We run the cleaning for a group of hospitals. We own our machines and our own technicians mend them. Night crews are short, so I want a small self-driving floor scrubber-dryer for corridors and wards. It should wet the floor, scrub it and take the dirty water back up, and leave the floor dry in bends as well as on the straight. Plan on 200 a year.

It has to pass doors with 950 mm clear and share a lift with a bed, so keep it within 1,000 mm long and 950 mm high, warning light included, and under 95 kg empty. It carries 18 litres of clean water, and I don't want it stopping to be emptied before that is used up. It should scrub a path of at least 450 mm and do 900 m² an hour on a straight run. Some corridors have 1:12 ramps, and those need cleaning too. Our workshop is set up for 25.6 V batteries; keep the rated draw to 950 W, and the charge must outlast the water. Protection is IP33.

Patients walk about at night. It must never go over a stair edge, and if it touches someone it has to stop before anything solid reaches them. People will hit the stop button with a fist, say 250 N. If it dies in a corridor, one person must be able to push it clear. Cleaners should rinse it and change the parts that wear without tools, and catching a door frame shouldn't mean a repair.

---

I start with weight on a ramp. At the limit it is 95 kg plus 18 kg of water, 113 kg. A 1:12 ramp asks 113 × 9.81 / 12 = 92 N, and rolling at 2 % adds 22 N. Two 200 W motors through 20:1 gearboxes turn 200 mm wheels at up to 140 rpm, which is 1.47 m/s. At 12 N m rated each they push with 2 × 12 / 0.1 = 240 N. Grip on a wet floor will run out before torque does.

**What goes in front of what**

The drive wheels must run ahead of the drying blade, or they print wet tracks on a dry floor. So the order from the nose is castor, brushes, drive wheels, blade. The castor touches down 401 mm ahead of the drive axle, and the brushes have to fit between. One disc of about 500 mm would take the castor's place, so I use two 250 mm discs side by side, for 504 mm in all. Their centres are 254 mm apart, which leaves a 4 mm strip that the bristles must close by splaying.

The wheel motors lie on the axle line. With gearbox, brake and encoder, each ends 11 mm from the centre line, so the pair fills the width. The wheel's mid-plane stands only 6 mm outboard of the middle of the outer 6004 bearing, so shaft bending stays small. The housing is turned aluminium and the keyed shaft stainless steel.

Two springs at 38 N each help the deck's own weight to press the brushes down. I estimate 18 kg in total, to be weighed. At friction 0.35 and a mean radius of 93 mm, each disc needs 0.35 × 88 × 0.093 = 2.9 N m, against 7 N m rated.

**Drying a bend without outgrowing the door**

The blade is about 770 mm wide and curved, so that water runs to the suction mouth in the middle. Guard rollers at its tips bring the machine to 830 mm. In a bend the tail moves partly sideways. At 10 degrees askew, the rearmost point of a rigidly mounted blade would lie 412 × sin 10° = 72 mm beside the suction mouth, and water would stay there. So the frame swings 10 degrees each way on a kingpin 267 mm ahead of the blade's middle and turns to face its path. The rollers lie almost abreast of the kingpin, so the width hardly changes.

A single hinge would be the simple way to lift it. But the curve puts the tips 258 mm ahead of the middle, almost under such a hinge, and they would stay on the floor. Parallel links lift the whole blade level. The brush deck uses the same 120 mm stainless links, pins, bushes and self-locking 500 N actuator, so the workshop stocks one set.

A slot at each actuator rod lets the tool float. At the foot of a 1:12 ramp the blade, 332 mm behind the axle, must move 332 / 12 = 28 mm; it has 36 mm. The brushes need about 8 mm and have 10 mm, but only while new: the deck sinks as the bristles wear, and after about 2 mm they would hang clear at the foot of a ramp. The deck's slot must reach higher by the wear allowed, which costs as much lift and has to be worked out.

Two hand knobs hold the blade frame in open slots. Sleeves stop the knobs and disc springs set the clamp force, so a snagged frame pulls off. I expect that at about 65 N on a roller.

**Stairs and shins**

Two range sensors look 17 degrees down and meet the floor 785 mm ahead of the castor. On a wet floor at friction 0.3 the drive wheels brake at about 1.85 m/s². From the motors' 1.47 m/s, after 50 ms, that would take 0.07 + 1.47² / 3.7 = 0.66 m, and 1.12 m down a wet 1:12 ramp, where braking falls to 1.03 m/s². So the wheel driver caps the speed at 0.6 m/s everywhere: 0.03 + 0.6² / 2.06 = 0.20 m on that ramp.

Two more sensors look straight down, 263 mm ahead of the drive axle and 11 mm outside the wheels' outer faces. Near the front corners, where the nose narrows, they would stand 34 mm inside those faces, and a wheel could go over first beside an edge that closes in at a shallow angle.

A bumper on two parallel guides can jam when struck on a corner. Mine floats on one pin a side, each in a slot with 14 mm of travel, so a corner blow turns it about the far pin. Lidar and ultrasonics slow the robot to 0.15 m/s near an obstacle. From there it needs 1 mm to open the switch, 3 mm during the 20 ms quick stop and about 5 mm of braking: 9 mm. Down a wet 1:12 ramp braking takes about 7 mm, 11 in all; from 0.2 m/s the stop would take about 16 mm there, more than the slots allow.

**Two tanks and a fan that pulls**

The fan can pull 15 kPa. On the dirty tank's roof, 0.096 m², that is 1.4 kN, and flat plastic walls would suck in. Rotational moulding suits 200 a year and forms two hollow columns and five flutes in one piece with the 6 mm polyethylene wall. A float shuts the air outlet before water reaches the fan. One shell with a flexible bag would share its volume between clean and dirty water, but a bag is hard to rinse and can tear. I keep two rigid tanks, and the columns, flutes and air space cost the dirty side capacity.

**How the rest is made**

The chassis is laser-cut steel on a 4 mm base plate. Tabs locate the pieces welded to it, and the whole is powder coated. The brush deck sits in the spray, so it is stainless. The curved covers are 3 mm ABS, vacuum formed over one tool each, with draft and generous corners; injection tools of that size make no sense for 200. Hinge leaves, clips and ducts are sintered PA12. Only the guard rollers and the strainer are injection moulded.

950 W at 25.6 V is 37 A, behind a 60 A fuse. The stop button drops the motor contactor and both drivers' torque through a two-channel relay. Cables rise through the shelf in rubber combs on both sides, with slack at the lifts. The nose's leads end in two plugs that mate as it slides home, so nothing has to be unplugged by hand to take it off.

Assembly runs upward: chassis, wheel drives, castor, brush deck, blade yoke, battery, shelf, tanks, bulkhead, electronics, then covers and blade frame, with the hoses and the lid last. For daily care the brushes pull off magnets, thumb screws free the blades, splash skirts and tank covers, and the float cage comes out through its hatch. The skirts' nuts are welded to the deck's rims, as loose ones would need a spanner. Each guard roller turns on a steel sleeve under a hand knob.

**Against the brief**

- Size: met. About 885 mm long against 1,000, 830 mm wide over the rollers for a 950 mm door, 855 mm to the top of the light against 950.
- Mass: I budget 72 kg. My piece-by-piece estimate is nearer 82 kg, still under 95 kg. To be weighed.
- Path and rate: met. 504 mm against 450, and 0.504 × 0.6 × 3,600 = 1,089 m²/h straight against 900. The 4 mm strip is to be tested.
- 18 litres carried: met. The clean tank holds 0.089 m² × 0.23 m, about 20 litres. No emptying before it is used: missed. The dirty tank reports full at an estimated 14 litres. A ramp tips water toward its switch, so I want 20: six more over 0.08 m² inside take a roof 75 mm higher, which puts the light at about 930 mm. The covers, lid, console and fan duct have to be worked out anew to rise with it.
- Drying: to be tested. Missed in bends tighter than about 1.9 m, where the swing reaches its stop and the blade leaves water. The route planner therefore bends scrubbing routes wider. For tighter turns it lifts the brushes 0.72 m early, so that the blade dries what they wetted before it lifts too.
- Rated draw: to be measured. Wheels 400 W, brushes 240 W and fan 200 W leave 110 W, and everything else needs about 100 W. That doesn't cover the motors' losses if all ran at full load, but while cleaning the wheels turn at less than half speed.
- Battery: met at the pump's full flow. 1,024 Wh lasts 65 minutes at the full 950 W; the water lasts 36 minutes at 0.5 l/min. Below about 0.28 l/min the water could outlast the charge, so the controller never lets it pump less than 0.4: 18 litres then last 45 minutes, which an ageing battery can still outlast.
- Ramps: climbing with the tools up is met, 114 N against about 209 N of wet grip. Scrubbing uphill adds up to 62 N of brush drag plus the blades, and the tools take weight off the wheels. The grip left with them down has to be worked out, then tested. Scrubbing at the foot of a ramp is missed once the bristles have worn about 2 mm, until the deck has its higher slot.
- Stairs: to be tested, on soapy floors too. At friction 0.3 the stop takes 0.20 m even down a wet 1:12 ramp. Head-on it has 0.785 m, and beside an edge that closes in at a shallow angle it has the 263 mm from downward sensors to axle. The map keeps such edges at a distance as well. Missed in reverse: no drop sensor looks backward, so it reverses only over floor it has just crossed, at 0.15 m/s at most. Each wheel needs one behind it, and a place for it between the wheel and the swinging blade frame has to be worked out.
- Touch: at the bumper 9 of 14 mm on the level and 11 down a wet 1:12 ramp, a margin of 3 mm that relies on slowing down first. To be tested. Missed at the rollers: they stand nearly 80 mm outside the bumper's flanks, and neither they nor the tail have a switch. Both need soft contact edges that stop the wheels, with 25 mm of give, as the stop takes 1 + 3 + 11 = 15 mm on a wet ramp and more on a slippery one; a 950 mm door leaves 60 mm a side for them.
- Stop button: to be tested. The front lip of its bearer sees about 55 MPa under 250 N, but the tabs that pass the moment to the bulkhead bend harder. Their stress is still to be calculated against the 193 MPa at which 5052-H32 yields; if it comes near, the bearer needs thicker sheet.
- Dead robot: a lever frees both brakes. The lifts lock where they stand, so with the tools down the brushes drag with up to 62 N, on top of 22 N of rolling. The blade frame comes off by its two knobs. Push force to be tested, on a 1:12 ramp too, where its weight adds up to 92 N.
- Snagging: to be tested.
- Care without tools: met for brushes, blades, strainer, float, tank covers and guard rollers. The splash skirts need no tools either, but whether a hand reaches their thumb screws behind the bumper, and the four between the discs, is to be tested. Missed for drive wheels and the front castor, which need tools. May they stay a job for your technicians?
- IP33: to be tested.

**Still open**

- The model below doesn't have the taller dirty tank, the drop sensors behind the wheels, the contact edges or the brush deck's higher slot yet.
- Holding up release: these four, your answer on the drive wheels and castor, and every open sum and test above.

design.py (build123d, millimetres) builds the pieces and their assembly, and ends with product, the parts list, where each made piece names the folder of its shop programs. Its other words: bodies: what moves as one, the first standing still; joins: how the copies of a body hold; joints: a tree, each at 0 in the pose drawn; stops: copies that meet at the end of a range; loops: pins that close a linkage; couples: gears, screws, belts and cables; followers: pushed along until they touch; rolls: how it runs on the floor; springs: their two ends; cables: drawn only; order: each copy with the way it comes from, and how far; show: about six seconds of the product at work; along: threaded on before the wire is fixed; carries: the load of its use; yearly: how many are made in a year; spec: the ratings, loads, sizes and flows of such a product; drives: what moves each axis; tools: tool points with their payload. Part 1 of 5:

FILE: design.py
"""Compact autonomous scrubber-dryer. The nose points to -y, the robot's left is +x, and the origin lies on the floor under the lid's hinge."""

import functools
import math

from build123d import *


# Skin. Each row: height, half width, reach from the seam, fullness of the corners, rise toward the nose.
SEAM = -28
TOP = 616
SKIN = 3
BOND = 0.2  # adhesive between a cover and what is bonded to it
EMBOSS = 0.8
NOSE_DRAFT = 0.045
NOSE = ((198, 308, -292, 2.8, 0.06), (198, 320, -304, 2.8, 0.06), (198, 332, -316, 2.8, 0.06), (212, 334, -319, 2.8, 0.06), (238, 335, -323, 2.85, 0.04),
        (276, 335, -321, 2.9, 0), (322, 334, -313, 3.1, 0), (368, 332, -295, 3.4, 0), (430, 329, -308, 3.1, 0), (500, 323, -296, 3.1, 0), (556, 316, -276, 3.1, 0),
        (597, 304, -246, 3.1, -0.02), (612, 292, -205, 3.3, -0.03), (TOP, 282, -170, 3.7, -0.03), (TOP, 270, -146, 4, -0.03))
HOOD = (*NOSE[:7], (368, 332, -297, 3.4, 0), *NOSE[8:])  # its lower lip stands off the shell
TAIL = ((20, 331, 472, 3.8, 0), (140, 333, 475, 3.8, 0), (270, 335, 478, 3.8, 0), (400, 331, 476, 3.8, 0), (500, 324, 471, 3.8, 0), (560, 316, 466, 3.8, 0),
        (596, 305, 458, 3.8, 0), (612, 293, 451, 3.8, 0), (TOP, 283, 446, 3.8, 0), (TOP, 272, 440, 3.8, 0))
BUMPER = ((26, 331, -317, 2.9, 0.05), (56, 333.5, -326, 2.9, 0.02), (86, 336, -335, 2.9, 0), (94, 336.5, -337, 2.9, 0), (104, 336.5, -337, 2.9, 0), (146, 335, -335, 2.9, 0),
          (172, 334, -332, 2.9, -0.01), (183, 328, -326, 2.9, -0.015), (183, 318, -316, 2.9, -0.015))  # it leads the shell by its whole travel
SLANT = Plane((0, 0, 0), (1, 0, 0), (0, -1, 1))  # the hood is formed and trimmed square to this plane

# Nose; half outlines are (across, along, corner radius)
HOOD_EDGE = ((178, 24, 48), (222, 106, 250), (276, 296, 350), (280, 414), (252, 414), (238, 323, 36))
HOOD_OPENING = ((166, 46, 40), (205, 112, 250), (259, 298, 350), (264, 440))
HOOD_FIELD, HOOD_BEVEL, HOOD_RISE = ((148, 43, 24), (196, 126, 250), (243, 298, 24)), 20, 4
CAMERA_WINDOW = ((51, 171, 10), (65, 243, 8))
BROW = ((619, ((53, 169, 12), (68, 248, 8))), (578, ((62, 146, 18), (96, 298, 14))))
BROW_EDGE = ((70, 150), (74, 288, 12))  # the brow ends in a blunt edge
SENSOR_WINDOW = ((23, 129, 10), (23, 153, 10))
LAMP_WINDOW = ((-277, 46, 5), (-271, 21, 8), (-203, -15, 5), (-214, 12, 8))
LAMP_AT, LAMP_VENT = (-241, -292, 316), (-269, -266, 320)
LAMP_BOARD = (64, 20, 52)  # length, width, hole pitch
LAMP_SET_BACK = 20
FACE_Y = -316  # floor of the recess under the hood
CHIN = (((138, 324, 20), (152, 360, 8)), ((232, 238, 50), (272, 420, 30)))
SCOOP = (((58, 304, 8), (84, 334, 4)), ((84, 252, 24), (146, 338, 6)))
CONTACT_X, CONTACT_Z, CONTACT_SIZE = 50, 339, (72, 23, 2)
CONTACT_STUDS = [(side * CONTACT_X + step, CONTACT_Z) for side in (-1, 1) for step in (-20, 20)]
LUG_Y, LUG_T, LOCK_WASHER_T = FACE_Y + SKIN + 3.2, 1, 0.9  # each lead is clamped between two nuts, with no plastic in the joint
CAMERA_Y, CAMERA_Z, CAMERA_PITCH, CAMERA_DIMPLE = -250, 572, 45, (28, -296)
SONAR_PAIRS = ((-300, -190, 513), (-325, -144, 308))
SONAR_D, SONAR_PITCH, SONAR_SEAT = 18, 26, 28
# Lidar and sonars slow the robot to 0.15 m/s near an obstacle. From there it stops in 9 of the bumper's travel: 1 to open a switch, 3 in the 20 ms of the
# driver's quick stop, and 5 against the wet tyres and both springs. Down a wet ramp of 1:12 it takes 11.
BUMPER_LOW, BUMPER_END, BUMPER_TRAVEL = 56, SEAM - 5, 14
PAD_ZS, PAD_SIZE = (116, 151), (78, 30)
SLOT_OPENING = ((190, -226, 60), (302, -150, 60), (302, 0))  # the chassis passes through the lidar slot here
LEDGE_OPENING = ((48, -340, 8), (48, -236), (190, -236, 60), (306, -160, 60), (310, 0))
SLOT_END = (-310.5, -135, 192)
LIDAR_Y, LIDAR_Z, LIDAR_PITCH = -292, 121, 44
SHELL_SCREWS = ((298, 356), (298, 492))
PLUG_AT, PLUG_Y, PLUG_PITCH = (294, 424), -40, 44  # the nose plugs itself in as it slides home

# Sides, top and tail
SPLIT_Y, SHOULDER_Z, COVER_Z, GAP = 212, 526, 403, 3
DOOR_EDGE = ((-14, 56, 8), (250, 46, 8), (250, COVER_Z, 6), (SPLIT_Y, COVER_Z, 6), (SPLIT_Y, SHOULDER_Z), (-23, SHOULDER_Z, 6), (-23, 496), (-10, 488, 6), (-10, 426, 6), (-23, 418),
             (-23, 211), (-14, 199, 6))
DOOR_RIBS = (((154, 407), (140, 383), (84, 287), (70, 263)), ((120, 399), (106, 373), (49, 268), (35, 242)), ((88, 383), (74, 357), (30, 274), (16, 248)),
             ((196, 414), (170, 402), (148, 318), (130, 292), (50, 210), (28, 200), (-2, 198)))
SHOULDER_FIELD, SHOULDER_FIELD_Z = ((-307, 15), (-303, 175)), 568
COVER_RIB_Y, COVER_RIB_Z = SPLIT_Y + 2 * GAP, 410
COVER_POSTS, COVER_POST_W, COVER_TONGUE = ((48, 397, 0), (297, 232, 90)), 18, 10  # each post: x, y and turn
SKIRT_LOW, SKIRT_ARCH = 140, 268
SKIRT_SCREWS = ((-313, 286, 160), (-313, 286, 378))
LID_HALF, LID_FRONT, LID_REAR, LID_R, LID_T = 255, 10, 386, 168, 4
LID_Z, LID_GRIP = TOP - SKIN, (56, 28)
CUP_HALF, CUP_YS, CUP_DEPTH, CUP_WALL, LID_NOTCH = 48, (LID_REAR - 30, LID_REAR + 20), 20, 2, 10  # the fingers go in through 30 and reach 20 under the lid
LID_AXIS, LID_HINGE_X, LID_SWING = (4, 612), 150, 100
DECK_T = 6
STAY_ON_LID, STAY_ON_DECK = (0, 150), (0, 204)
DECK_SCREWS = ((-244, 24), (244, 24), (-20, 326), (20, 326))
DOOR_PIVOT, DOOR_LOW, DOOR_HIGH, DOOR_SWING = (-312, 245), 168, 304, 70
DOOR_LIP, HEEL_ZS = 11, (4, 16)
CATCH = (-312, -14, 385)
CONSOLE_Z, CONSOLE_T, PANEL_T, STOP_WELL = 610, 3, 5, 54
CONSOLE_SCREWS = ((-190, -24), (-100, -24), (94, -24), (204, -24), (-112, -131), (112, -131))
BEARER_HALF, BEARER_YS, BEARER_SCREWS = 232, (-144, -32), ((246, 556), (246, 582))
DISPLAY_Y, DISPLAY_SIZE, DISPLAY_PITCH = -80, (136, 72), (152, 64)
STOP_AT, KEY_AT, BUTTONS = (157, -114), (172, -52), ((116, -48), (114, -86))
SIGN_AT, SIGN_SIZE = (-18, 200), (142, 62, 76)

# Tower and suction pipe, measured from the pipe's axis: x toward the tank, y toward the tail
CORNER = Plane((-290, 422, 0), (1, -1, 0), (0, 0, 1))
ELBOW_Z, ELBOW_FACE, ELBOW_PITCH = 512, 38, 66
PIPE_D, PIPE_WALL, PIPE_LOW, PIPE_HIGH = 40, 3, 300, 484
TOWER_AT, TOWER_Z, TOWER_PCD = (22, -22), 592, 58
TOWER_CABLE_Z, TOWER_CABLE_HOLE = 577, (-294, 470)
GUARD_ZS = (344, 468)
GUARD_SCREWS, INLET_PIPE = [(0, 422), (0, 456)], (22, 181)
BRACKET_SCREWS = ((-16, 440), (16, 440), (-20, 548), (20, 548))

# Chassis
BASE_Z, BASE_T, SHEET = 148, 4, 3
FLOOR = BASE_Z + BASE_T
SHELF_Z = 327
SHELF = SHELF_Z + SHEET
POST_W, POST_PITCH, POST_Y = 86, 68, 272
POSTS = [Location((side * 292, -88, FLOOR), (0, 0, -90 * side)) for side in (-1, 1)] + [Location((side * 263, POST_Y, FLOOR)) for side in (-1, 1)]
HINGE_SCREW_X, HINGE_SCREW_ZS = 297, (190, 282)
WEB_H, CROSS_WEB_Y, EAR_WEB_X, EAR_WEB_Y = 30, -211, 172, 291
TAB_L, TAB_H, TAB_PLAY = 20, BASE_T - 1, 0.2  # tabs locate all that is welded to the base plate
WHEEL_TAB, EAR_TAB, CROSS_TAB, POST_TAB, TRAY_TAB, SIDE_TABS, STAND_TABS = 56, 60, 110, 22, 52, (-120, 40), (-190, -140)
CLINCH = {4: (5.4, 7.9), 5: (6.4, 8.7)}  # hole and body of a self-clinching nut
CASTOR_Y, CASTOR_H, CASTOR_D, CASTOR_TRAIL, CASTOR_HOLES, CASTOR_HALF = -256, 100, 75, 30, (51.5, 61.5), 68
TRAY_Z, TRAY_HALF, BATTERY_Y, BATTERY_SIZE, BATTERY_LUG_X = 204, 190, 116, (300, 186, 114), 172
CRADLE_SCREWS = ((-34, -235), (34, -235))
# The bumper floats on one pin a side, so that a blow on a corner or flank swings it about the far pin. One slot guides it; the wide one takes up the skin's tolerance.
SLIDE_X, SLIDE_Y, SLIDE_PIN, SLIDE_SLOTS, SLIDE_WASHER = 150, -282, (8, 6), (8.4, 12), (8.4, 20, 1.5)
SLIDE_PEG_Y, SLIDE_PEG_D, SKID_YS = -242, 4, (-174, -156)
SEAT_Y, BUMPER_SWITCH = -232, (-10, 1)
BUMPER_SPRING, SPRING_FOOT = 40, (12, 16, 11)
SWITCH_TRAVEL, SWITCH_PRESET = 16, 1  # at rest the slide already holds the plunger in
DROP_SENSORS, DROP_PITCH = ((-281, -88), (281, -88)), 34  # they look straight down, 11 outside the drive wheels' treads and 263 ahead of their axle
# The stair sensors meet the floor 785 ahead of the castor, and a lost echo counts as a drop. On a wet floor (friction 0.3) the drive wheels brake at 1.85 m/s2:
# after 50 ms the robot stops in 127 from the 0.6 m/s at which the wheel driver caps it, and in 205 down a wet ramp of 1:12.
STAIR_X, STAIR_AT, STAIR_DIP, STAIR_WINDOW = 100, (-252, 232), 17, (-303, 28, 48)
SWITCH_AT, FUSE_AT, BRANCH_AT, CHARGE_AT, PUMP_AT, VALVE_AT = (-256, 38), (-250, -14), (-244, -50), (-212, -166), (262, 14), (206, -166)
WHEEL_CABLE_HOLES, FEED_HOLE, DROP_HOLE = ((-98, 60), (98, 60)), (76, -186), (252, -122)
RISER_X, RISER_Y, COMB_T = 240, -144, 4
LANES = {"lift": (230, -66, 5), "plus": (248, -74, 7), "minus": (232, -82, 7), "wheel": (242, -94, 8), "brake": (230, -106, 4), "encoder": (230, -114, 4), "drop": (*DROP_HOLE, 3),
         "brush": (244, -136, 7), "charge": (238, -148, 4), "logic": (232, -155, 4), "bumper": (228, -163, 3), "data": (250, -184, 4), "valve": (230, -196, 4),
         "lidar": (230, -206, 5), "stair": (238, -222, 3)}  # where each cable rises through the shelf, and its diameter
BULKHEAD_SCREWS = ((-250, -17), (-60, -17), (60, -17), (250, -17))
FRAME_TOP = LID_Z - DECK_T

# Wheel drives, measured outward from the wheel plate
WHEEL_Y, WHEEL_D, WHEEL_W, TRACK = 175, 200, 50, 490
WHEEL_PLATE_X, WHEEL_PLATE_T = 196, 6
HUB_PCD, HUB_END, HUB_SPIGOT = 104, 60, 84
GEAR_D, GEAR_L, GEAR_PILOT, GEAR_PCD, MOTOR_L, BRAKE_L, RATIO = 80, 55, 50, 68, 72, 32, 20
BEARING = (20, 42, 12)  # 6004
BEARING_ZS, END_FLOAT = (2, 37), 0.2
COUPLING_D, WHEEL_SEAT, SHAFT_THREAD = 14, (62, 88), 18
RELEASE_PIVOT, RELEASE_SWING = (-18, 18), 60

# Both lifts
LINK, LINK_GAP, LINK_SLOPE, LINK_W, LINK_T = 120, 36, 8, 50, 2
LINK_RUN, LINK_DROP = (LINK * f(math.radians(LINK_SLOPE)) for f in (math.cos, math.sin))
CHEEK_X, PIN_D, PIN_HOLE, PIN_PLAY, FLOAT = 26.5, 8, 8.2, 1.2, 20
ACTUATOR_SHUT, ACTUATOR_STROKE, ACTUATOR_EYE = 145, 40, 18
LIFT_STROKE = ACTUATOR_STROKE - FLOAT / 2
SPRING_L, SPRING_RISE, ANCHOR_NUT_H = 100, 8, 4.7
DECK_ANCHOR_X = CHEEK_X + SHEET + ANCHOR_NUT_H

# Brush deck
BRUSH_X, BRUSH_Y, BRUSH_D, BRUSH_TOP, BRUSH_PCD = 127, -85, 250, 40, 62
DECK_Z, RIM_R, RIM_SWEEP, SKIRT_ANGLES, SKIRT_SCREW_Z = 60, 131, 316, (-140, -84, -28, 28, 84, 140), 44
DECK_PIN = (BRUSH_Y, 170)
DECK_PIVOT = (DECK_PIN[0] - LINK_RUN, DECK_PIN[1] + LINK_DROP)
DECK_ACTUATOR = ((-45, 300), (-45, 125))
DECK_SPRING = ((BRUSH_Y - SPRING_L * math.sin(math.radians(25)), 161), (BRUSH_Y, 161 + SPRING_L * math.cos(math.radians(25))))
GROOVE_DS, GROOVE_LIP, FEED_D, NOZZLE_R = (122, 152), 144, 8, 66  # the water falls inside the groove's lip, and is flung into the holes at the foot of its undercut wall
NOZZLES = [(x, BRUSH_Y - NOZZLE_R) for x in (-BRUSH_X, BRUSH_X)]

# Squeegee
KINGPIN_Y, KINGPIN_D, KINGPIN_THREAD, BLOCK_THREAD, SWING = 240, 12, 12, 10, 10
BLOCK_H, BLOCK_ZS, BLOCK_SCREW_YS, ANCHOR = 25, (FLOOR + 1, SHELF_Z - 26.5), (13, 34), (8, 38)
SQUEEGEE_PIVOT = (260, 77 + LINK_DROP)
SQUEEGEE_PIN = (SQUEEGEE_PIVOT[0] + LINK_RUN, SQUEEGEE_PIVOT[1] - LINK_DROP)
# The actuator leans, so that 22 of its stroke lift the squeegee 38. With the rod right out, the squeegee floats 37 up and 36 down; a ramp of 6 degrees asks for 35.
SQUEEGEE_EYE, SQUEEGEE_LEAN, SQUEEGEE_STROKE = (304, 284), 50, 22
SQUEEGEE_ACTUATOR = (SQUEEGEE_EYE, tuple(Vector(SQUEEGEE_EYE) + Vector(0, -ACTUATOR_SHUT - SQUEEGEE_STROKE).rotate(Axis.Z, SQUEEGEE_LEAN))[:2])
FRAME_Z, FRAME_T, RIB_T, BLADE_T, BAND_T, BLADE_SCREW_Z = 52, 8, 4, 3, 1.5, 35
FRAME_FACE = FRAME_Z + FRAME_T
REAR_BLADE = (95, 412, 136)  # centre y, inner radius, sweep
FRONT_BLADE = (8, 452, 112)  # flatter than the rear blade, against which its tips press and so close the channel
REAR_RIB_SWEEP, FRONT_RIB_SWEEP, RIB_LOW = 112, 94, 20
WEDGE_SCREW, WEDGE_HOLE, WEDGE_TURN, WEDGE_ENDS = (346, 311), 3.2, -53, (-18, 42)
REAR_SCREWS, FRONT_SCREWS = range(-51, 52, 17), range(-45, 46, 15)
ROLLER_AT, ROLLER_D, ROLLER_Z, ROLLER_WEB = (375, 282), 80, 76, 25
ARM_AT, ARM_TURN, ARM_REACH, ARM_RISE, ARM_W, GUSSET_T = (297, 380), 10, 84, 28, 34, 2
TRAILER_D, TRAILER_TRAIL, TRAILER_SET = 50, 20, 6
BLADE_FOLD = 3  # the lips fold back until the trailer wheels bear; they are drawn straight
SPIGOT_Y, SPIGOT_Z, SPIGOT_TURN, SPIGOT_PITCH, KNOB_AT = 485, 102, 215, 64, (100, 472)
KNOB_SLEEVE = (8.2, 11, 4)  # a knob stops on its sleeve, and its disc spring clamps with 370 N: a roller that catches with 65 N pulls the squeegee off
HOSE_BEND, HOSE_LOW, HOSE_TURN = 62, 120, -25

# Tanks and fan
TANK_PLAN = ((4, 6), (284, 6), (284, 262), (174, 372), (4, 372))
TANK_TOP, TANK_WALL, TANK_R = 578, 6, 20
TANK_FALL, TANK_REST, SUMP_D, SUMP_Z = 2, (144, 32), 50, SHELF - 8  # the floors fall toward the sumps
TANK_COLUMNS, FLUTE_D = ((-84, 108), (-222, 110)), 32  # they brace the recovery tank against the fan's 15 kPa; their mouths lie outside the hatch's well
TANK_FLUTES = ((-284, 136), (-284, 204), (-4, 90), (-4, 204), (-4, 284))
HATCHES, HATCH_D, HATCH_PITCH, GASKET_T = ((-138, 238), (140, 232)), 140, 194, 3
COVER_D, COVER_T, COVER_SCREW_HEAD, COVER_EAR, COVER_SLOT, EAR_SWEEP = 170, 6, 20, 20, 7, 4  # turned back 15 degrees, a cover lifts out between its screws' heads
WELL_SIZE, WELL_SEAL = (HATCH_PITCH + 28, HATCH_D + 44), (12, 34)
TANK_WINDOWS, TANK_WINDOW, DRIP_LAP = ((-148, 138), (112, 138)), (170, 180, 20), 9  # in the shelf
SPOUT_Y, SPOUT_D, SPOUT_TOP, SPOUT_BEND, STRAINER_DEPTH = 36, 46, 558, 25, 38  # the spout's lip lies 34 above the level at which the float shuts
STRAP_Y, STRAP_T, STRAP_SCREW_X, STRAP_GAP, PAD_T = 50, 1.5, 298, 3.5, 5
TANK_STOP_X, TANK_STOP_SLOTS = 80, ((-14, 18), (14, 18))
FAN_AT, FAN_PCD = (-160, 520), 144
DUCT_W, DUCT_DEPTH, DUCT_WALL, DUCT_RECESS_R, DUCT_ZS = 52, 22, 2, 30, (TANK_TOP + 7, FRAME_TOP - 1)  # the air leaves through the tank's roof, 48 above the level at which the float shuts
# The fan's air pulls on the ball, so the cage is wide and its seat lies close under the roof: the ball shuts with the water 44 below the seat.
FLOAT_AT, FLOAT_SEAT_Z, FLOAT_SEAT_D, BALL_D = (FAN_AT[0], 92), TANK_TOP - TANK_WALL - 4, 30, 38
CAGE_D, CAGE_T, CAGE_DEPTH, CAGE_NECK, SCREEN_BEAD = 64, 1.5, 80, 19, (0.4, 2)
BALL_DROP = CAGE_DEPTH - BALL_D / 2
FLOAT_RISE = BALL_DROP - math.sqrt(BALL_D**2 - FLOAT_SEAT_D**2) / 2
RING_Z, RING_CORD, RING_GROOVE, RING_CATCH = 14, 3, (30.6, 4), 0.3  # for an O-ring 30 x 3, ISO 3601
RING_SEAT_D = RING_GROOVE[0] + 1.8 * RING_CORD  # the ring stays squeezed by a tenth
CAGE_SOCKET_D = RING_SEAT_D - 2 * RING_CATCH
EXHAUST_AT, EXHAUST_D = (98, -27), 34
DRAINS, DRAIN_BEND, OUTLET_AT = ((-130, 326), (130, 326)), 75, (240, 110)
DRAIN_TOP, SIGHT_TOP = 540, 600  # the clean tank's hose is open: it shows the level, holds its water on a ramp of 6 degrees, overflows below the top deck, and is lowered to drain
LEVEL_SWITCHES = ((-250, 518), (196, 378))  # the recovery tank counts as full just before its float shuts
REAR_POST_SCREWS = ((-20, 394), (20, 394))

# Electronics
BOX_Y, BOX_SIZE, BOX_T = -160, (420, 224, 104), 2
BOX_FLOOR = SHELF + BOX_T
BOX_COVER_SCREWS = ((-150, -98), (150, -98), (170, 98))
UNITS = {"Traction driver": ((-132, -104), (124, 82, 32)), "Cleaning driver": ((2, -104), (124, 82, 32)), "Contactor": ((108, -104), (64, 44, 44)),
         "Safety relay": ((174, -104), (52, 82, 26)), "Computer": ((-108, -198), (164, 100, 40))}
BOARD_AT, BOARD_SIZE, BOARD_HOLES, BOARD_Z = (104, -200), (160, 96), (148, 84), SHELF + 10
BOARD_PLUGS = {"supply": (-58, 38), "computer": (-34, 38), "sensors": (-12, 38), "can": (10, 38), "relay": (32, 38), "panel": (56, 38),
               "pump": (70, 20), "valve": (70, 6), "tower": (70, -8), "levels": (70, -24),
               "sonar right": (-54, -38), "sonar left": (-28, -38), "lamps": (-2, -38), "drop": (24, -38), "dock": (52, -38)}
SPEAKER_AT, AERIAL_AT = (0, 466), (200, 520)

# Every machine screw without a lock nut goes in with removable threadlocker; knobs, wing screws and thumb screws go in dry.
SCREWS = {"Shelf screw": "ISO7380 M5x10", "Frame screw": "ISO7380 M5x10", "Gearbox screw": "ISO4762 M5x25", "Hub screw": "ISO4762 M6x16", "Wheel screw": "ISO4762 M8x16",
          "Castor screw": "ISO4762 M8x16", "Brush motor screw": "ISO4762 M5x12", "Brush hub screw": "ISO4762 M5x12", "Brush screw": "ISO4762 M5x8",
          "Kingpin screw": "ISO7380 M6x12", "Yoke screw": "ISO4762 M5x12", "Spigot screw": "ISO7380 M4x10", "Arm screw": "ISO7380 M5x10",
          "Base screw": "ISO7380 M4x8", "Hanger screw": "ISO7380 M4x8", "Sensor screw": "ISO4762 M3x8", "Switch screw": "TAPPING 2.2x13", "Strap screw": "ISO7380 M4x8", "Plug screw": "TAPPING 3.5x13",
          "Wedge screw": "TAPPING 2.9x19", "Elbow screw": "TAPPING 3.5x10", "Guard screw": "TAPPING 3.5x10", "Stay screw": "ISO10642 M4x12",
          "Box screw": "ISO7380 M4x8", "Unit screw": "ISO7380 M4x12", "Board screw": "ISO4762 M3x8", "Bulkhead screw": "ISO7380 M4x10",
          "Console screw": "ISO10642 M3x8", "Bearer screw": "ISO7380 M4x8", "Display screw": "TAPPING 2.9x16", "Shell screw": "ISO7380 M4x10", "Lamp screw": "TAPPING 2.9x9.5", "Deck screw": "ISO10642 M5x12",
          "Bracket screw": "TAPPING 3.5x10", "Tower screw": "TAPPING 3.5x13", "Skirt screw": "TAPPING 3.5x13", "Hinge screw": "ISO4762 M4x20", "Release screw": "ISO7380 M4x12", "Lid screw": "ISO10642 M4x8"}

CUT, KEEP = Mode.SUBTRACT, Mode.INTERSECT
SIDES = (-1, 1)
UP, DOWN, FORE, AFT, LEFT, RIGHT = (0, 0, 1), (0, 0, -1), (0, -1, 0), (0, 1, 0), (1, 0, 0), (-1, 0, 0)
FAR = 900


def block(x0, x1, y0, y1, z0, z1):
    return Solid.make_box(abs(x1 - x0), abs(y1 - y0), abs(z1 - z0), Plane((min(x0, x1), min(y0, y1), min(z0, z1))))


def rod(at, way, d, length):
    return Solid.make_cylinder(d / 2, length, Plane(at, z_dir=way))


def outline(corners):
    """A face through corners (x, y) or (x, y, radius)."""
    face = Face(Wire.make_polygon([corner[:2] for corner in corners]))
    for x, y, radius in (corner for corner in corners if len(corner) == 3):
        face = face.fillet_2d(radius, [min(face.vertices(), key=lambda v: math.hypot(v.X - x, v.Y - y))])
    return face


def whole(half):
    """The corners of an outline that is symmetric about x = 0."""
    return [*half, *((-x, *rest) for x, *rest in reversed(half))]


def grid(across, along, centre=(0, 0)):
    return [(centre[0] + i * across / 2, centre[1] + j * along / 2) for i in SIDES for j in SIDES]


def polar(d, count, start=45):
    return [(d / 2 * math.cos(a), d / 2 * math.sin(a)) for a in (math.radians(start + 360 * k / count) for k in range(count))]


def circles(centres, d, mode=CUT):
    with Locations(*centres):
        Circle(d / 2, mode=mode)


def windows(centres, width, height, radius):
    with Locations(*centres):
        RectangleRounded(width, height, radius, mode=CUT)


def tabs(centres):
    """Tabs on an edge that runs along x."""
    with Locations(*centres):
        Rectangle(TAB_L, 2 * TAB_H)


def tab_slots(centres, t, turn=0):
    with Locations(*whole(centres)):
        Rectangle(TAB_L + TAB_PLAY, t + TAB_PLAY, rotation=turn, mode=CUT)


def folded(path, t, radius=None):
    """The section of a bent sheet that lies left of the path."""
    ways = [(Vector(b[:2]) - Vector(a[:2])).normalized() for a, b in zip(path, path[1:])]
    near, far = [], []
    for point, a, b in zip(path, ways[:1] + ways, ways + ways[-1:]):
        across = Vector(point[:2]) + Vector(UP).cross(a + b) * (t / (1 + a.dot(b)))
        r, turn = point[2] if len(point) == 3 else radius or t, a.cross(b).Z
        near.append((*point[:2], r + t * (turn > 0)) if turn else point[:2])
        far.append((across.X, across.Y, r + t * (turn < 0)) if turn else (across.X, across.Y))
    return outline(near + far[::-1])


def prism(face, plane, start, end):
    return Solid.extrude(plane.offset(start) * face, plane.z_dir * (end - start))


def turned(profile):
    """A solid about z through (diameter, z) or (diameter, z, radius)."""
    return Solid.revolve(Plane.XZ * outline([(d / 2, *rest) for d, *rest in profile]), 360, Axis.Z)


def other_hand(part):
    with BuildPart() as mirrored:
        add(part)
        mirror(about=Plane.YZ, mode=Mode.REPLACE)
    return mirrored.part


def skin_point(rows, s, angle):
    """The skin at row s, which may lie between two rows, and at an angle from the centre line."""
    before, after = (tuple(2 * p - q for p, q in zip(rows[a], rows[b])) for a, b in ((0, 1), (-1, -2)))
    k = min(max(int(s), 0), len(rows) - 2)
    t = s - k
    weights = ((1 - t) ** 3, 3 * t**3 - 6 * t * t + 4, -3 * t**3 + 3 * t * t + 3 * t + 1, t**3)
    z, half, reach, full, rise = (sum(w * v for w, v in zip(weights, column)) / 6 for column in zip(*(before, *rows, after)[k:k + 4]))
    c, s = math.cos(math.radians(angle)), math.sin(math.radians(angle))
    r = (max(c, 0) ** full + abs(s) ** full) ** (-1 / full)
    y = reach * r * c
    return Vector((half + NOSE_DRAFT * y * (reach < 0)) * r * s, SEAM + y, z - rise * y)


@functools.cache
def hull(rows, inset=0):
    """The solid inside the skin, or inside a surface that lies inset under it."""
    sections, floor = [], Vector(0, rows[0][4], 1).normalized()
    for s in (k / 3 for k in range(3 * len(rows) - 2)):
        points = []
        for angle in range(-98, 99, 7):
            upward = skin_point(rows, s + 0.0001, angle) - skin_point(rows, s - 0.0001, angle)
            around = skin_point(rows, s, angle + 0.01) - skin_point(rows, s, angle - 0.01)
            outward = upward.normalized().cross(around).normalized() * math.copysign(1, rows[0][2])
            if s == 0 and rows[0][0] != rows[1][0]:
                outward -= floor * outward.dot(floor)  # an open lower edge stays in its plane
            points.append(skin_point(rows, s, angle) - outward * inset)
        sections.append(Wire([Edge.make_spline(points, parameters=list(range(len(points)))), Edge.make_line(points[-1], points[0])]))
    return Solid.make_loft(sections)


def layer(solid, rows, outer, inner):
    """What lies of a solid between two depths under the skin."""
    return (solid & hull(rows, outer)) - hull(rows, inner)


@functools.cache
def skin_face(rows):
    return next(face for face in hull(rows).faces() if len(face.edges()) == 4 and face.normal_at().Y * rows[0][2] > 0)


@functools.cache
def on_skin(rows, near):
    """The plane that touches the skin next to a point, with z outward and x level."""
    face = skin_face(rows)
    point = face.closest_points(Vertex(near))[0]
    normal = face.normal_at(point)
    return Plane(point, Vector(UP).cross(normal), normal)


# Nose

def recess(rims, inset):
    """A sloping recess in the nose, from its floor outward; with inset, the same as seen from inside the shell."""
    grown = 0.4 * inset
    faces = [outline(whole([(x + grown, z + way * grown, r + grown) for (x, z, r), way in zip(rim, SIDES)])) for rim in rims]
    return Solid.make_loft([Plane.XZ.offset(out - FACE_Y - inset) * face.outer_wire() for face, out in zip(faces, (0, 50))], ruled=True)


def sonar_seats():
    return [on_skin(NOSE, (side * x, y, z)).offset(EMBOSS) for side in (1, -1) for x, y, z in SONAR_PAIRS]


def nose_form(inset, rear):
    with BuildPart() as form:
        add(hull(NOSE, inset) & block(-FAR, FAR, -FAR, rear, 0, FAR))
        add(recess(CHIN, inset) + recess(SCOOP, inset), mode=CUT)
        for seat in sonar_seats():
            for depth in (8, 0):
                with BuildSketch(seat.offset(-inset - depth)):
                    SlotCenterToCenter(SONAR_PITCH, SONAR_SEAT + 6.5 * depth, rotation=90)
            loft()
    return form.part


def sonar_planes():
    return [Plane(seat.location * Pos(0, way * SONAR_PITCH / 2)) for seat in sonar_seats() for way in (1, -1)]


def stair_windows():
    """In the ceiling of the lidar slot"""
    y, width, length = STAIR_WINDOW
    return [Pos(side * STAIR_X, y) * outline(whole(((width / 2, -length / 2, 6), (width / 2, length / 2, 6)))) for side in SIDES]


def lamp_windows():
    return [outline([(side * x, y, r) for x, y, r in LAMP_WINDOW]) for side in (1, -1)]


def make_front_shell():
    with BuildPart() as shell:
        add(nose_form(0, SEAM))
        add(nose_form(SKIN, SEAM + 5), mode=CUT)
        with BuildSketch(SLANT.offset(385)):
            add([outline(whole(HOOD_OPENING)), *lamp_windows()])
        extrude(amount=300, mode=CUT)
        with BuildSketch(Plane.XY.offset(190)):
            add([outline(whole(SLOT_OPENING)), *stair_windows()])
        extrude(amount=35, mode=CUT)
        add([*(rod(p.offset(5).origin, -p.z_dir, SONAR_D, 15) for p in sonar_planes()), *(rod((x, FACE_Y - 1, z), AFT, 4.5, 6) for x, z in CONTACT_STUDS)], mode=CUT)
    return shell.part


def hood_form(inset):
    """The hood's raised field inside its bevelled border; with inset, the same as seen from behind."""
    crease, height, rims = outline(whole(HOOD_FIELD)).outer_wire(), BOND + SKIN + HOOD_RISE - inset, ([], [])
    for k in range(96):
        point = skin_face(HOOD).find_intersection_points(Axis(SLANT.from_local_coords(crease @ (k / 96)), SLANT.z_dir))[-1][0]
        normal = skin_face(HOOD).normal_at(point)
        outward = SLANT.from_local_coords((crease % (k / 96)).cross(Vector(UP)))
        outward = (outward - normal * outward.dot(normal)).normalized()
        for rim, share in zip(rims, (1.25, -0.25)):
            rim.append(on_skin(HOOD, tuple(point + outward * (share * HOOD_BEVEL))).offset(height - share * HOOD_RISE).origin)
    low, high = ([point + SLANT.z_dir * (level - point.dot(SLANT.z_dir)) for point in rim] for rim, level in zip(rims, (400, 660)))
    field = Solid.make_loft([Wire([Edge.make_spline(rim, periodic=True, parameters=list(range(len(rim) + 1)))]) for rim in (low, *rims, high)], ruled=True)
    with BuildPart() as form:
        add([hull(HOOD, HOOD_RISE - height), field & hull(HOOD, -height)])
    return form.part


def make_hood():
    with BuildPart() as hood:
        with BuildSketch(SLANT.offset(420)):
            add(outline(whole(HOOD_EDGE)))
            add([outline(whole(CAMERA_WINDOW)), outline(whole(SENSOR_WINDOW))], mode=CUT)
        extrude(amount=220)
        add(hood_form(0), mode=KEEP)
        add(hood_form(SKIN), mode=CUT)
    return hood.part


def camera_pocket(wall):
    rim = whole(((47 + wall, CAMERA_Z - 17 - wall, 8 + wall), (60 + wall, CAMERA_Z + 27 + wall, 4 + wall)))
    return prism(outline(rim), Plane.XZ, -CAMERA_Y - wall, 330) & SLANT * block(-80, 80, 150, 239 + wall, 500, 700)


def make_camera_bezel():
    """A brow on the hood, with a pocket that reaches through the hood's window."""
    with BuildPart() as bezel:
        for wall, mode in ((0, Mode.ADD), (3.2, CUT)):
            for height, rim in BROW:
                with BuildSketch(SLANT.offset(height - wall)):
                    add(outline(whole([(x - wall, y - way * wall, r) for (x, y, r), way in zip(rim, SIDES)])))
            loft(mode=mode)
        add(prism(outline(whole(BROW_EDGE)), SLANT, 500, 700), mode=KEEP)
        add(hull(HOOD, -1.5 * BOND - SKIN - HOOD_RISE), mode=CUT)
        with BuildSketch(SLANT.offset(BROW[0][0])) as plug:
            add(outline(whole(CAMERA_WINDOW)))
            offset(amount=-0.4)
        add(extrude(plug.sketch, amount=-60, mode=Mode.PRIVATE) & camera_pocket(SKIN))
        add(camera_pocket(0) - block(-70, 70, CAMERA_Y, CAMERA_Y - 16, CAMERA_Z + 15, CAMERA_Z + 17.5), mode=CUT)  # a rib shades the camera
        add([rod((side * CAMERA_PITCH / 2, CAMERA_Y, CAMERA_Z), AFT, 3.4, 5) for side in SIDES] + [rod((36, CAMERA_Y, CAMERA_Z), AFT, 13, 5)], mode=CUT)
        add([rod((x, y, CAMERA_Z - 18), UP, 5, 2) for x, y in whole([CAMERA_DIMPLE])], mode=CUT)
    return bezel.part


def sensor_plane():
    return on_skin(NOSE, (0, -318, 517)).offset(HOOD_RISE)


def make_sensor_window():
    """Smoked window for the docking receiver, bonded behind the hood."""
    with BuildPart() as window:
        add((sensor_plane() * block(-30, 30, -22, 20, -4, 6)) & hull(NOSE, -HOOD_RISE))
        with BuildSketch(SLANT.offset(560)) as pane:
            add(outline(whole(SENSOR_WINDOW)))
            offset(amount=-0.4)
        add(layer(extrude(pane.sketch, amount=60, mode=Mode.PRIVATE), NOSE, -HOOD_RISE - EMBOSS, EMBOSS - HOOD_RISE))
    return window.part


@functools.cache
def make_lamp_lens_right():
    seat, vent = on_skin(NOSE, LAMP_AT), on_skin(NOSE, LAMP_VENT)
    with BuildPart() as lens:
        for grown, outer, inner in ((-0.4, EMBOSS, 5), (6, SKIN + BOND, 6)):
            add(layer(prism(Face(lamp_windows()[0].outer_wire().offset_2d(grown)), SLANT, 370, 470), NOSE, outer, inner))
        posts = [seat.from_local_coords((side * LAMP_BOARD[2] / 2, -4, -LAMP_SET_BACK)) for side in SIDES]
        add([rod(post, seat.z_dir, 7, 12.5) for post in posts])
        add([rod(vent.origin, -vent.z_dir, 4, 8), *(rod(post, seat.z_dir, 2.3, 10) for post in posts)], mode=CUT)
    return lens.part


def make_lamp_lens_left():
    return other_hand(make_lamp_lens_right())


def make_contact_plate():
    with BuildPart() as plate:
        with BuildSketch():
            add(outline(whole(((134, -13.5, 20), (148, 19, 2)))))
            circles([(x, 0) for x, z in CONTACT_STUDS], 4.5)
        extrude(amount=2)
    return plate.part


def make_charging_contact():
    with BuildPart() as contact:
        with BuildSketch():
            SlotOverall(*CONTACT_SIZE[:2])
        extrude(amount=CONTACT_SIZE[2])
    return contact.part


@functools.cache
def make_shell_rail_right():
    """Bonded inside the front shell; takes its screws, its plug and the door's magnet"""
    (x, low), (_, high) = SHELL_SCREWS
    with BuildPart() as rail:
        with BuildSketch(Plane.XY.offset(low), Plane.XY.offset(high)):
            add(outline(((6 - x, -SHEET), (CATCH[0] + 2, -SHEET), (CATCH[0] + 2, -34), (-340, -34), (-340, -42), (-308, -42), (6 - x, -16))))
        extrude(amount=6, both=True)
        with BuildSketch(*(Plane.XY.offset(z) for _, z in plug_screws()[2:])):
            add(outline(((5 - PLUG_AT[0], PLUG_Y), (-340, PLUG_Y), (-340, PLUG_Y - 22), (5 - PLUG_AT[0], PLUG_Y - 10))))
        extrude(amount=4, both=True)
        add([block(-300, -340, -66, -32, low - 10, high + 10) - hull(NOSE, SKIN + 4), block(CATCH[0], CATCH[0] + 5, -22, -6, low - 4, CATCH[2] + 8)])
        add(hull(NOSE, SKIN + BOND), mode=KEEP)
        add([rod((-x, -SHEET, z), FORE, 5, 11) for z in (low, high)], mode=CUT)  # M4 heat-set inserts
        add([rod(CATCH, LEFT, 10.1, 3), *(rod((x, PLUG_Y, z), FORE, 2.8, 9.5) for x, z in plug_screws()[2:])], mode=CUT)
    return rail.part


def make_shell_rail_left():
    return other_hand(make_shell_rail_right())


def bumper_form(inset, rear):
    with BuildPart() as form:
        add(hull(BUMPER, inset) & block(-FAR, FAR, -FAR, rear, 0, FAR))
        for z in PAD_ZS:
            seat = on_skin(BUMPER, (0, -364, z))
            for out, less in ((-1, 0), (1.5, 6)):
                with BuildSketch(seat.offset(out - inset)):
                    RectangleRounded(PAD_SIZE[0] - less - 0.7 * inset, PAD_SIZE[1] - less - 0.7 * inset, 10 - less / 2 - 0.35 * inset)
            loft()
    return form.part


def bumper_opening():
    return outline(whole(LEDGE_OPENING))


def slide_pegs():
    return lugs((0, SLIDE_PEG_Y), 2 * SLIDE_X)


def make_bumper():
    with BuildPart() as bumper:
        add(bumper_form(0, BUMPER_END))
        split(bisect_by=Plane.XY.offset(BUMPER_LOW))
        add(bumper_form(SKIN, SEAM + 5), mode=CUT)
        with BuildSketch(Plane.XY.offset(170)):
            add(bumper_opening())
            circles(slide_pegs(), SLIDE_PEG_D, Mode.ADD)  # under the slot liners
        extrude(amount=20, mode=CUT)
    return bumper.part


@functools.cache
def make_slot_liner_right():
    """The end and the back wall of the lidar slot."""
    with BuildPart() as liner:
        with BuildSketch(Plane.XY.offset(172)):
            add(folded(((-306, BUMPER_END), (-330, BUMPER_END, 1), (-325, -118), (-311, -128), (-302, -176, 100), (-276, -226, 40), (-190, -244, 200), (-50, -244)), 4, 4))
            add(outline(((-325, -118), (-322, -136), (-308, -136), (-310, -120))))
            add(outline(((-312, BUMPER_END - 2), (-327, BUMPER_END - 2), (-323, -119), (-318, -121))))
        extrude(amount=50)
        add(Solid.make_cone(8, 11, 16, Plane(SLOT_END, z_dir=RIGHT)), mode=CUT)
        split(bisect_by=Plane((0, SEAM, NOSE[0][0] - 2), z_dir=(0, NOSE[0][4], 1)), keep=Keep.BOTTOM)
        add(hull(BUMPER, -BOND), mode=CUT)
    return liner.part


def make_slot_liner_left():
    return other_hand(make_slot_liner_right())


@functools.cache
def make_bumper_skid_right():
    """A fork that is bonded inside the bumper's flank; it slides on the base plate's edge and keeps a low blow from tipping the bumper"""
    jaw = BASE_Z - 0.5
    with BuildPart() as skid:
        with BuildSketch(Plane.XZ.offset(-SKID_YS[1])):
            add(outline(((-288, FLOOR, 1), (-288, FLOOR + 6, 2), (-340, FLOOR + 22), (-340, jaw - 18), (-288, jaw - 5, 2), (-288, jaw, 1), (-309, jaw, 1), (-309, FLOOR, 1))))
        extrude(amount=SKID_YS[1] - SKID_YS[0])
        add(hull(BUMPER, SKIN + BOND / 2), mode=KEEP)
    return skid.part


def make_bumper_skid_left():
    return other_hand(make_bumper_skid_right())


# Sides, top and tail

def door_form(inset):
    """The right flank, with ridges that fade out at their ends."""
    section = Face(Wire.make_polygon(((0, 0, 0), (3, 9, -6), (3, -9, 6))))
    with BuildPart() as form:
        add(hull(TAIL, inset) & block(-FAR, -250, -40, 270, 30, 545))
        for line in DOOR_RIBS:
            crest = [on_skin(TAIL, (-332, *point)).offset((EMBOSS if point in line[1:-1] else -0.4) - inset).origin for point in line]
            add([Solid.extrude(Pos(a) * section, b - a) for a, b in zip(crest, crest[1:])])
    return form.part


@functools.cache
def make_door_right():
    with BuildPart() as door:
        with BuildSketch(Plane.YZ.offset(-295)):
            add(outline(DOOR_EDGE))
        extrude(amount=-50)
        add(door_form(0), mode=KEEP)
        add(door_form(SKIN), mode=CUT)
    return door.part


def make_door_left():
    return other_hand(make_door_right())


@functools.cache
def make_door_leaf_right():
    """The hinge leaf that is bonded inside the door; its two heels meet the bracket's lips when the door is open"""
    x, y = DOOR_PIVOT
    heel = Pos(x, y) * Rot(0, 0, DOOR_SWING) * outline(((0, 4), (20, -3, 2), (20, -DOOR_LIP), (8, -DOOR_LIP), (-5, -5)))
    with BuildPart() as leaf:
        with BuildSketch(Plane.XY.offset(DOOR_LOW)):
            add(outline(((x + 6, y + 6, 5), (x - 5, y + 6, 2), (x - 6, y + 4), (-340, y + 4), (-340, y - 52), (x - 8, y - 52), (x - 4, y - 22), (x + 6, y - 8, 6))))
        extrude(amount=DOOR_HIGH - DOOR_LOW)
        add(block(-280, -340, y - 60, y + 10, DOOR_LOW + 20, DOOR_HIGH - 20) & hull(TAIL, SKIN + 2.5), mode=CUT)
        add(hull(TAIL, SKIN + BOND), mode=KEEP)
        with BuildSketch(Plane.XY.offset(DOOR_LOW + HEEL_ZS[0]), Plane.XY.offset(DOOR_HIGH - HEEL_ZS[1])):
            add(heel)
        extrude(amount=HEEL_ZS[1] - HEEL_ZS[0])
        add([rod((x, y, DOOR_LOW), UP, 6, 11), rod((x, y, DOOR_HIGH), DOWN, 6, 11)], mode=CUT)  # M5 heat-set inserts
    return leaf.part


def make_door_leaf_left():
    return other_hand(make_door_leaf_right())


@functools.cache
def make_door_catch_right():
    x, y, z = CATCH
    with BuildPart() as catch:
        add(block(x, -340, y - 7, y + 14, z - 14, z + 14) & hull(TAIL, SKIN + BOND))
        add(rod(CATCH, RIGHT, 10.1, 3), mode=CUT)
    return catch.part


def make_door_catch_left():
    return other_hand(make_door_catch_right())


def shoulder_form(inset):
    """The right shoulder, with its sunk field."""
    ends = [(x + inset, y + way * inset / 2) for (x, y), way in zip(SHOULDER_FIELD, SIDES)]
    with BuildPart() as form:
        add(hull(TAIL, inset) & block(-FAR, -LID_HALF + 20, SEAM - 20, SPLIT_Y + 20, SHOULDER_Z - 8, FAR))
        field = extrude(Pos(0, 0, SHOULDER_FIELD_Z - 0.7 * inset) * outline((*ends, *((-340, y) for x, y in ends[::-1]))), 40, UP, taper=-3, mode=Mode.PRIVATE)
        add(field - hull(TAIL, inset + EMBOSS), mode=CUT)
    return form.part


@functools.cache
def make_shoulder_right():
    with BuildPart() as shoulder:
        add(shoulder_form(0) & block(-FAR, -LID_HALF - 2, SEAM + GAP, SPLIT_Y + 1, SHOULDER_Z + GAP, FAR))
        add(shoulder_form(SKIN), mode=CUT)
    return shoulder.part


def make_shoulder_left():
    return other_hand(make_shoulder_right())


def lid_outline(grown=0, front=LID_FRONT):
    return outline(whole(((LID_HALF + grown, front, 3), (LID_HALF + grown, LID_REAR + grown, LID_R + grown))))


def lid_opening():
    """The lid's place in the rear cover, with the finger notch."""
    return outline(whole(((LID_HALF + 2, 190), (LID_HALF + 2, LID_REAR + 2, LID_R + 2), (LID_GRIP[0], LID_REAR + 2), (CUP_HALF, CUP_YS[1], 8))))


@functools.cache
def bracket_screw_planes():
    hits = (hull(TAIL).faces().sort_by(Axis.Y)[-1].find_intersection_points(Axis(CORNER.from_local_coords((0, y, z)), CORNER.x_dir))[0][0] for y, z in BRACKET_SCREWS)
    return [on_skin(TAIL, tuple(hit)) for hit in hits]


def tower_cable_way():
    return CORNER * rod((*TOWER_AT, TOWER_CABLE_Z), LEFT, 8, 60)


def make_rear_cover():
    with BuildPart() as cover:
        add(layer(block(-FAR, FAR, SPLIT_Y + GAP, FAR, COVER_Z + GAP, FAR), TAIL, 0, SKIN))
        with BuildSketch(Plane.XY.offset(LID_Z - 2)):
            add(lid_opening())
        extrude(amount=10, mode=CUT)
        add([CORNER * rod((30, 0, ELBOW_Z), LEFT, PIPE_D + 4, 50), tower_cable_way(), *(rod(p.offset(2).origin, -p.z_dir, 4, 8) for p in bracket_screw_planes())], mode=CUT)
    return cover.part


def cover_posts():
    return [Location((x, y), turn) for x, y, turn in whole(COVER_POSTS)]


def skin_arcs(plane, window, count):
    """Arcs that follow the inside of the rear cover across a window in a plane."""
    skin = (hull(TAIL, SKIN) & plane * outline(window)).edges().sort_by(SortBy.LENGTH)[-1]
    points = [tuple(plane.to_local_coords(skin @ (k / count / 2)))[:2] for k in range(2 * count + 1)]
    return [Edge.make_three_point_arc(*points[2 * k:2 * k + 3]) for k in range(count)]


def make_cover_rib():
    """A horseshoe that is bonded edgewise inside the rear cover's lower edge and sits on four posts of the shelf"""
    arcs = skin_arcs(Plane.XY.offset(COVER_RIB_Z + DECK_T), whole(((FAR, COVER_RIB_Y), (FAR, FAR))), 16)
    with BuildPart() as rib:
        with BuildSketch():
            make_face([*arcs, Edge.make_line(arcs[-1] @ 1, arcs[0] @ 0)])
            add(outline(whole(((287, SPLIT_Y), (287, 306, 110), (214, 406, 110), (96, 420, 30), (62, 385, 10)))), mode=CUT)
            with Locations(*cover_posts()):
                Rectangle(SHEET + 3, COVER_TONGUE + 0.4, mode=CUT)
        extrude(amount=DECK_T)
    return rib.part


def make_edge_rib():
    """Stands on the cover rib and is bonded inside each front edge of the rear cover"""
    low, top = COVER_RIB_Z + DECK_T, 596
    arcs = skin_arcs(Plane.XZ.offset(-COVER_RIB_Y - DECK_T), ((280, low), (FAR, low), (FAR, top), (280, top)), 6)
    foot, head = sorted((arcs[0] @ 0, arcs[-1] @ 1), key=lambda point: point.Y)
    with BuildPart() as rib:
        with BuildSketch():
            with BuildLine():
                add(arcs)
                FilletPolyline(foot, (298, low), (298, 530), (286, top), head, radius=2)
            make_face()
        extrude(amount=DECK_T / 2, both=True)
    return rib.part


def skirt_arch():
    return outline(whole(((306, SKIRT_LOW - 10), (296, SKIRT_ARCH, 30))))


def skirt_screw_planes():
    return [on_skin(TAIL, (side * x, y, z)) for side in (1, -1) for x, y, z in SKIRT_SCREWS]


def make_rear_skirt():
    with BuildPart() as skirt:
        add(layer(block(-FAR, FAR, DOOR_EDGE[1][0] + 2 * GAP, FAR, SKIRT_LOW, COVER_Z), TAIL, 0, SKIN))
        with BuildSketch(Plane.XZ):
            add(skirt_arch())
        extrude(amount=-500, mode=CUT)
        add([rod(p.offset(2).origin, -p.z_dir, 4, 8) for p in skirt_screw_planes()], mode=CUT)
    return skirt.part


def make_lid():
    with BuildPart() as lid:
        with BuildSketch():
            add(lid_outline())
            windows([(0, LID_REAR)], 2 * CUP_HALF, 2 * LID_NOTCH, 8)
        extrude(amount=LID_T)
        with Locations(*[(side * LID_HINGE_X + step, LID_FRONT + 12, LID_T) for side in SIDES for step in (-12, 12)], (*STAY_ON_LID, LID_T)):
            CounterSinkHole(2.25, 4.5, counter_sink_angle=90)
    return lid.part

def make_finger_cup():
    """Bonded into a notch of the top deck, under the lid's rear edge"""
    (front, rear), floor = CUP_YS, LID_Z - CUP_DEPTH
    with BuildPart() as cup:
        with BuildSketch(Plane.XY.offset(FRAME_TOP)):
            add(outline(whole(((CUP_HALF + 18, front - 8, 6), (CUP_HALF + 18, rear - 4, 6)))))
        extrude(amount=-CUP_WALL)
        for wall, mode in ((CUP_WALL, Mode.ADD), (0, CUT)):
            with BuildSketch(Plane.YZ):
                add(outline(((front - wall, LID_Z - BOND), (front - wall, floor - wall, 10 + wall), (rear + wall, floor - wall, 10 + wall), (rear + wall, LID_Z - BOND))))
            extrude(amount=CUP_HALF + wall, both=True, mode=mode)
    return cup.part


def make_lid_mat():
    with BuildPart() as mat:
        with BuildSketch():
            add(lid_outline(-6, LID_FRONT + 6))
            windows([(0, LID_REAR)], 2 * LID_GRIP[0], 2 * LID_GRIP[1], 8)
        extrude(amount=2)
    return mat.part


def make_sign():
    length, base, height = SIGN_SIZE
    with BuildPart() as sign:
        with BuildSketch(Plane.YZ):
            add(folded(((base / 2 - 16, 0), (base / 2 + 2, 0), (0, height + 6), (-base / 2 - 2, 0), (16 - base / 2, 0)), 2))
        extrude(amount=length / 2, both=True)
    return sign.part


def control_holes():
    circles([STOP_AT, KEY_AT], 22.3)  # IEC 60947-5-1 panel holes
    circles(BUTTONS, 16.2)
    circles(grid(*DISPLAY_PITCH, (0, DISPLAY_Y)), 3.6)
    windows([(0, DISPLAY_Y)], *DISPLAY_SIZE, 4)


def make_console_bearer():
    """Lies under the console and takes a blow on the stop button to the bulkhead"""
    (front, rear), half, top = BEARER_YS, BEARER_HALF, CONSOLE_Z
    (x, low), (_, high) = BEARER_SCREWS
    with BuildPart() as bearer:
        with BuildSketch(Plane.XZ.offset(-rear)):
            add(folded(((half, top - 12), (half, top), (-half, top), (-half, top - 12)), SHEET))
        extrude(amount=rear - front - 4 * SHEET)
        with BuildSketch(Plane.YZ):
            add(folded(((rear, top), (front, top), (front, top - 24)), SHEET))
        extrude(amount=half - 4 * SHEET, both=True)
        for side in SIDES:
            with BuildSketch(Plane.YZ.offset(side * half)):
                add(outline(((front + 4 * SHEET, top - 10), (front + 4 * SHEET, top - 24, 4), (rear, low - 10, 10), (-12, low - 10), (-12, high + 10), (rear, high + 10), (rear, top - 10))))
            extrude(amount=SHEET, dir=(-side, 0, 0))
            with BuildSketch(Plane.XY.offset(low - 10)):
                add(folded([(side * (x + 10), -SHEET), (side * (half - SHEET), -SHEET), (side * (half - SHEET), -14)][::side], SHEET))
            extrude(amount=high - low + 20)
        with BuildSketch(Plane.XY.offset(top)):
            add(outline(((-200, 0), (-200, -124, 12), (130, -124, 6), (130, -76, 6), (200, -76, 6), (200, 0))))
            circles([STOP_AT], 36, Mode.ADD)
            circles(CONSOLE_SCREWS[4:], 3, Mode.ADD)
        extrude(amount=-SHEET, mode=CUT)
        add([rod((x, -SHEET, z), FORE, 4.5, SHEET) for x, z in whole(BEARER_SCREWS)], mode=CUT)
    return bearer.part


def make_console():
    with BuildPart() as console:
        with BuildSketch():
            add(outline(whole(((235, -154, 44), (250, SEAM - 2), (254, SEAM + 2), (254, -1)))))
            control_holes()
        extrude(amount=CONSOLE_T)
        with Locations(*[(x, y, CONSOLE_T) for x, y in CONSOLE_SCREWS]):
            CounterSinkHole(1.7, 3.4, counter_sink_angle=90)
    return console.part


def make_control_panel():
    with BuildPart() as panel:
        with BuildSketch():
            add(outline(whole(((206, -148, 32), (222, -10, 12)))))
            control_holes()
            circles([STOP_AT], STOP_WELL)
        extrude(amount=PANEL_T)
    return panel.part


def make_display_bezel():
    with BuildPart() as bezel:
        with BuildSketch():
            RectangleRounded(DISPLAY_SIZE[0] + 30, DISPLAY_SIZE[1] + 20, 12)
            RectangleRounded(*DISPLAY_SIZE, 4, mode=CUT)
        extrude(amount=7.5)
        chamfer(bezel.edges().group_by(Axis.Z)[-1], 2.5)
        with BuildSketch():
            circles(grid(*DISPLAY_PITCH), 2.3, Mode.ADD)
        extrude(amount=6.5, mode=CUT)
    return bezel.part


def make_tower_bracket():
    """A hollow saddle on the rear cover's corner; carries the tower, the suction elbow and the pipe guard."""
    low, high, wall = COVER_Z + 6, TOWER_Z - 14, 2.5
    pilots = [(CORNER.from_local_coords((TOWER_AT[0] + x, TOWER_AT[1] + y, TOWER_Z)), DOWN, 10) for x, y in polar(TOWER_PCD, 3, -75)]
    pilots += [(CORNER.from_local_coords((ELBOW_FACE, y, z)), CORNER.x_dir, 9) for y, z in lugs((0, ELBOW_Z), ELBOW_PITCH) + GUARD_SCREWS]
    with BuildPart() as bracket:
        with BuildSketch(CORNER.offset(low)):
            add(outline(((ELBOW_FACE, -39, 3), (80, -39), (80, 39), (ELBOW_FACE, 39, 3))))
        extrude(amount=high - low)
        with BuildSketch(CORNER.offset(TOWER_Z)):
            circles([TOWER_AT], 66, Mode.ADD)
        extrude(amount=-24)
        bosses = [rod(start, way, 8, depth + 2) for start, way, depth in pilots] + [rod(p.offset(-2).origin, p.z_dir, 9, 40) for p in bracket_screw_planes()]
        for room in (block(ELBOW_FACE + wall, 90, wall - 39, 39 - wall, low + wall, TOWER_Z - 24 - wall), rod((*TOWER_AT, TOWER_Z), DOWN, 66 - 2 * wall, 24 - wall)):
            add((CORNER * room).cut(*bosses), mode=CUT)
        add(hull(TAIL), mode=CUT)
        add([CORNER * rod((30, 0, ELBOW_Z), LEFT, PIPE_D + 1, 50), tower_cable_way(), *(rod(start, way, 2.8, depth) for start, way, depth in pilots)], mode=CUT)
        add([rod(p.offset(-1).origin, p.z_dir, 2.8, 9) for p in bracket_screw_planes()], mode=CUT)
    return bracket.part


def make_pipe_guard():
    with BuildPart() as guard:
        with BuildSketch(Plane.XY.offset(GUARD_ZS[0])):
            add(folded(((2, -30), (ELBOW_FACE, -30), (ELBOW_FACE, 30), (2, 30)), BOX_T))
        extrude(amount=GUARD_ZS[1] - GUARD_ZS[0])
        add([rod((ELBOW_FACE, y, z), RIGHT, 4, BOX_T) for y, z in GUARD_SCREWS], mode=CUT)
    return guard.part
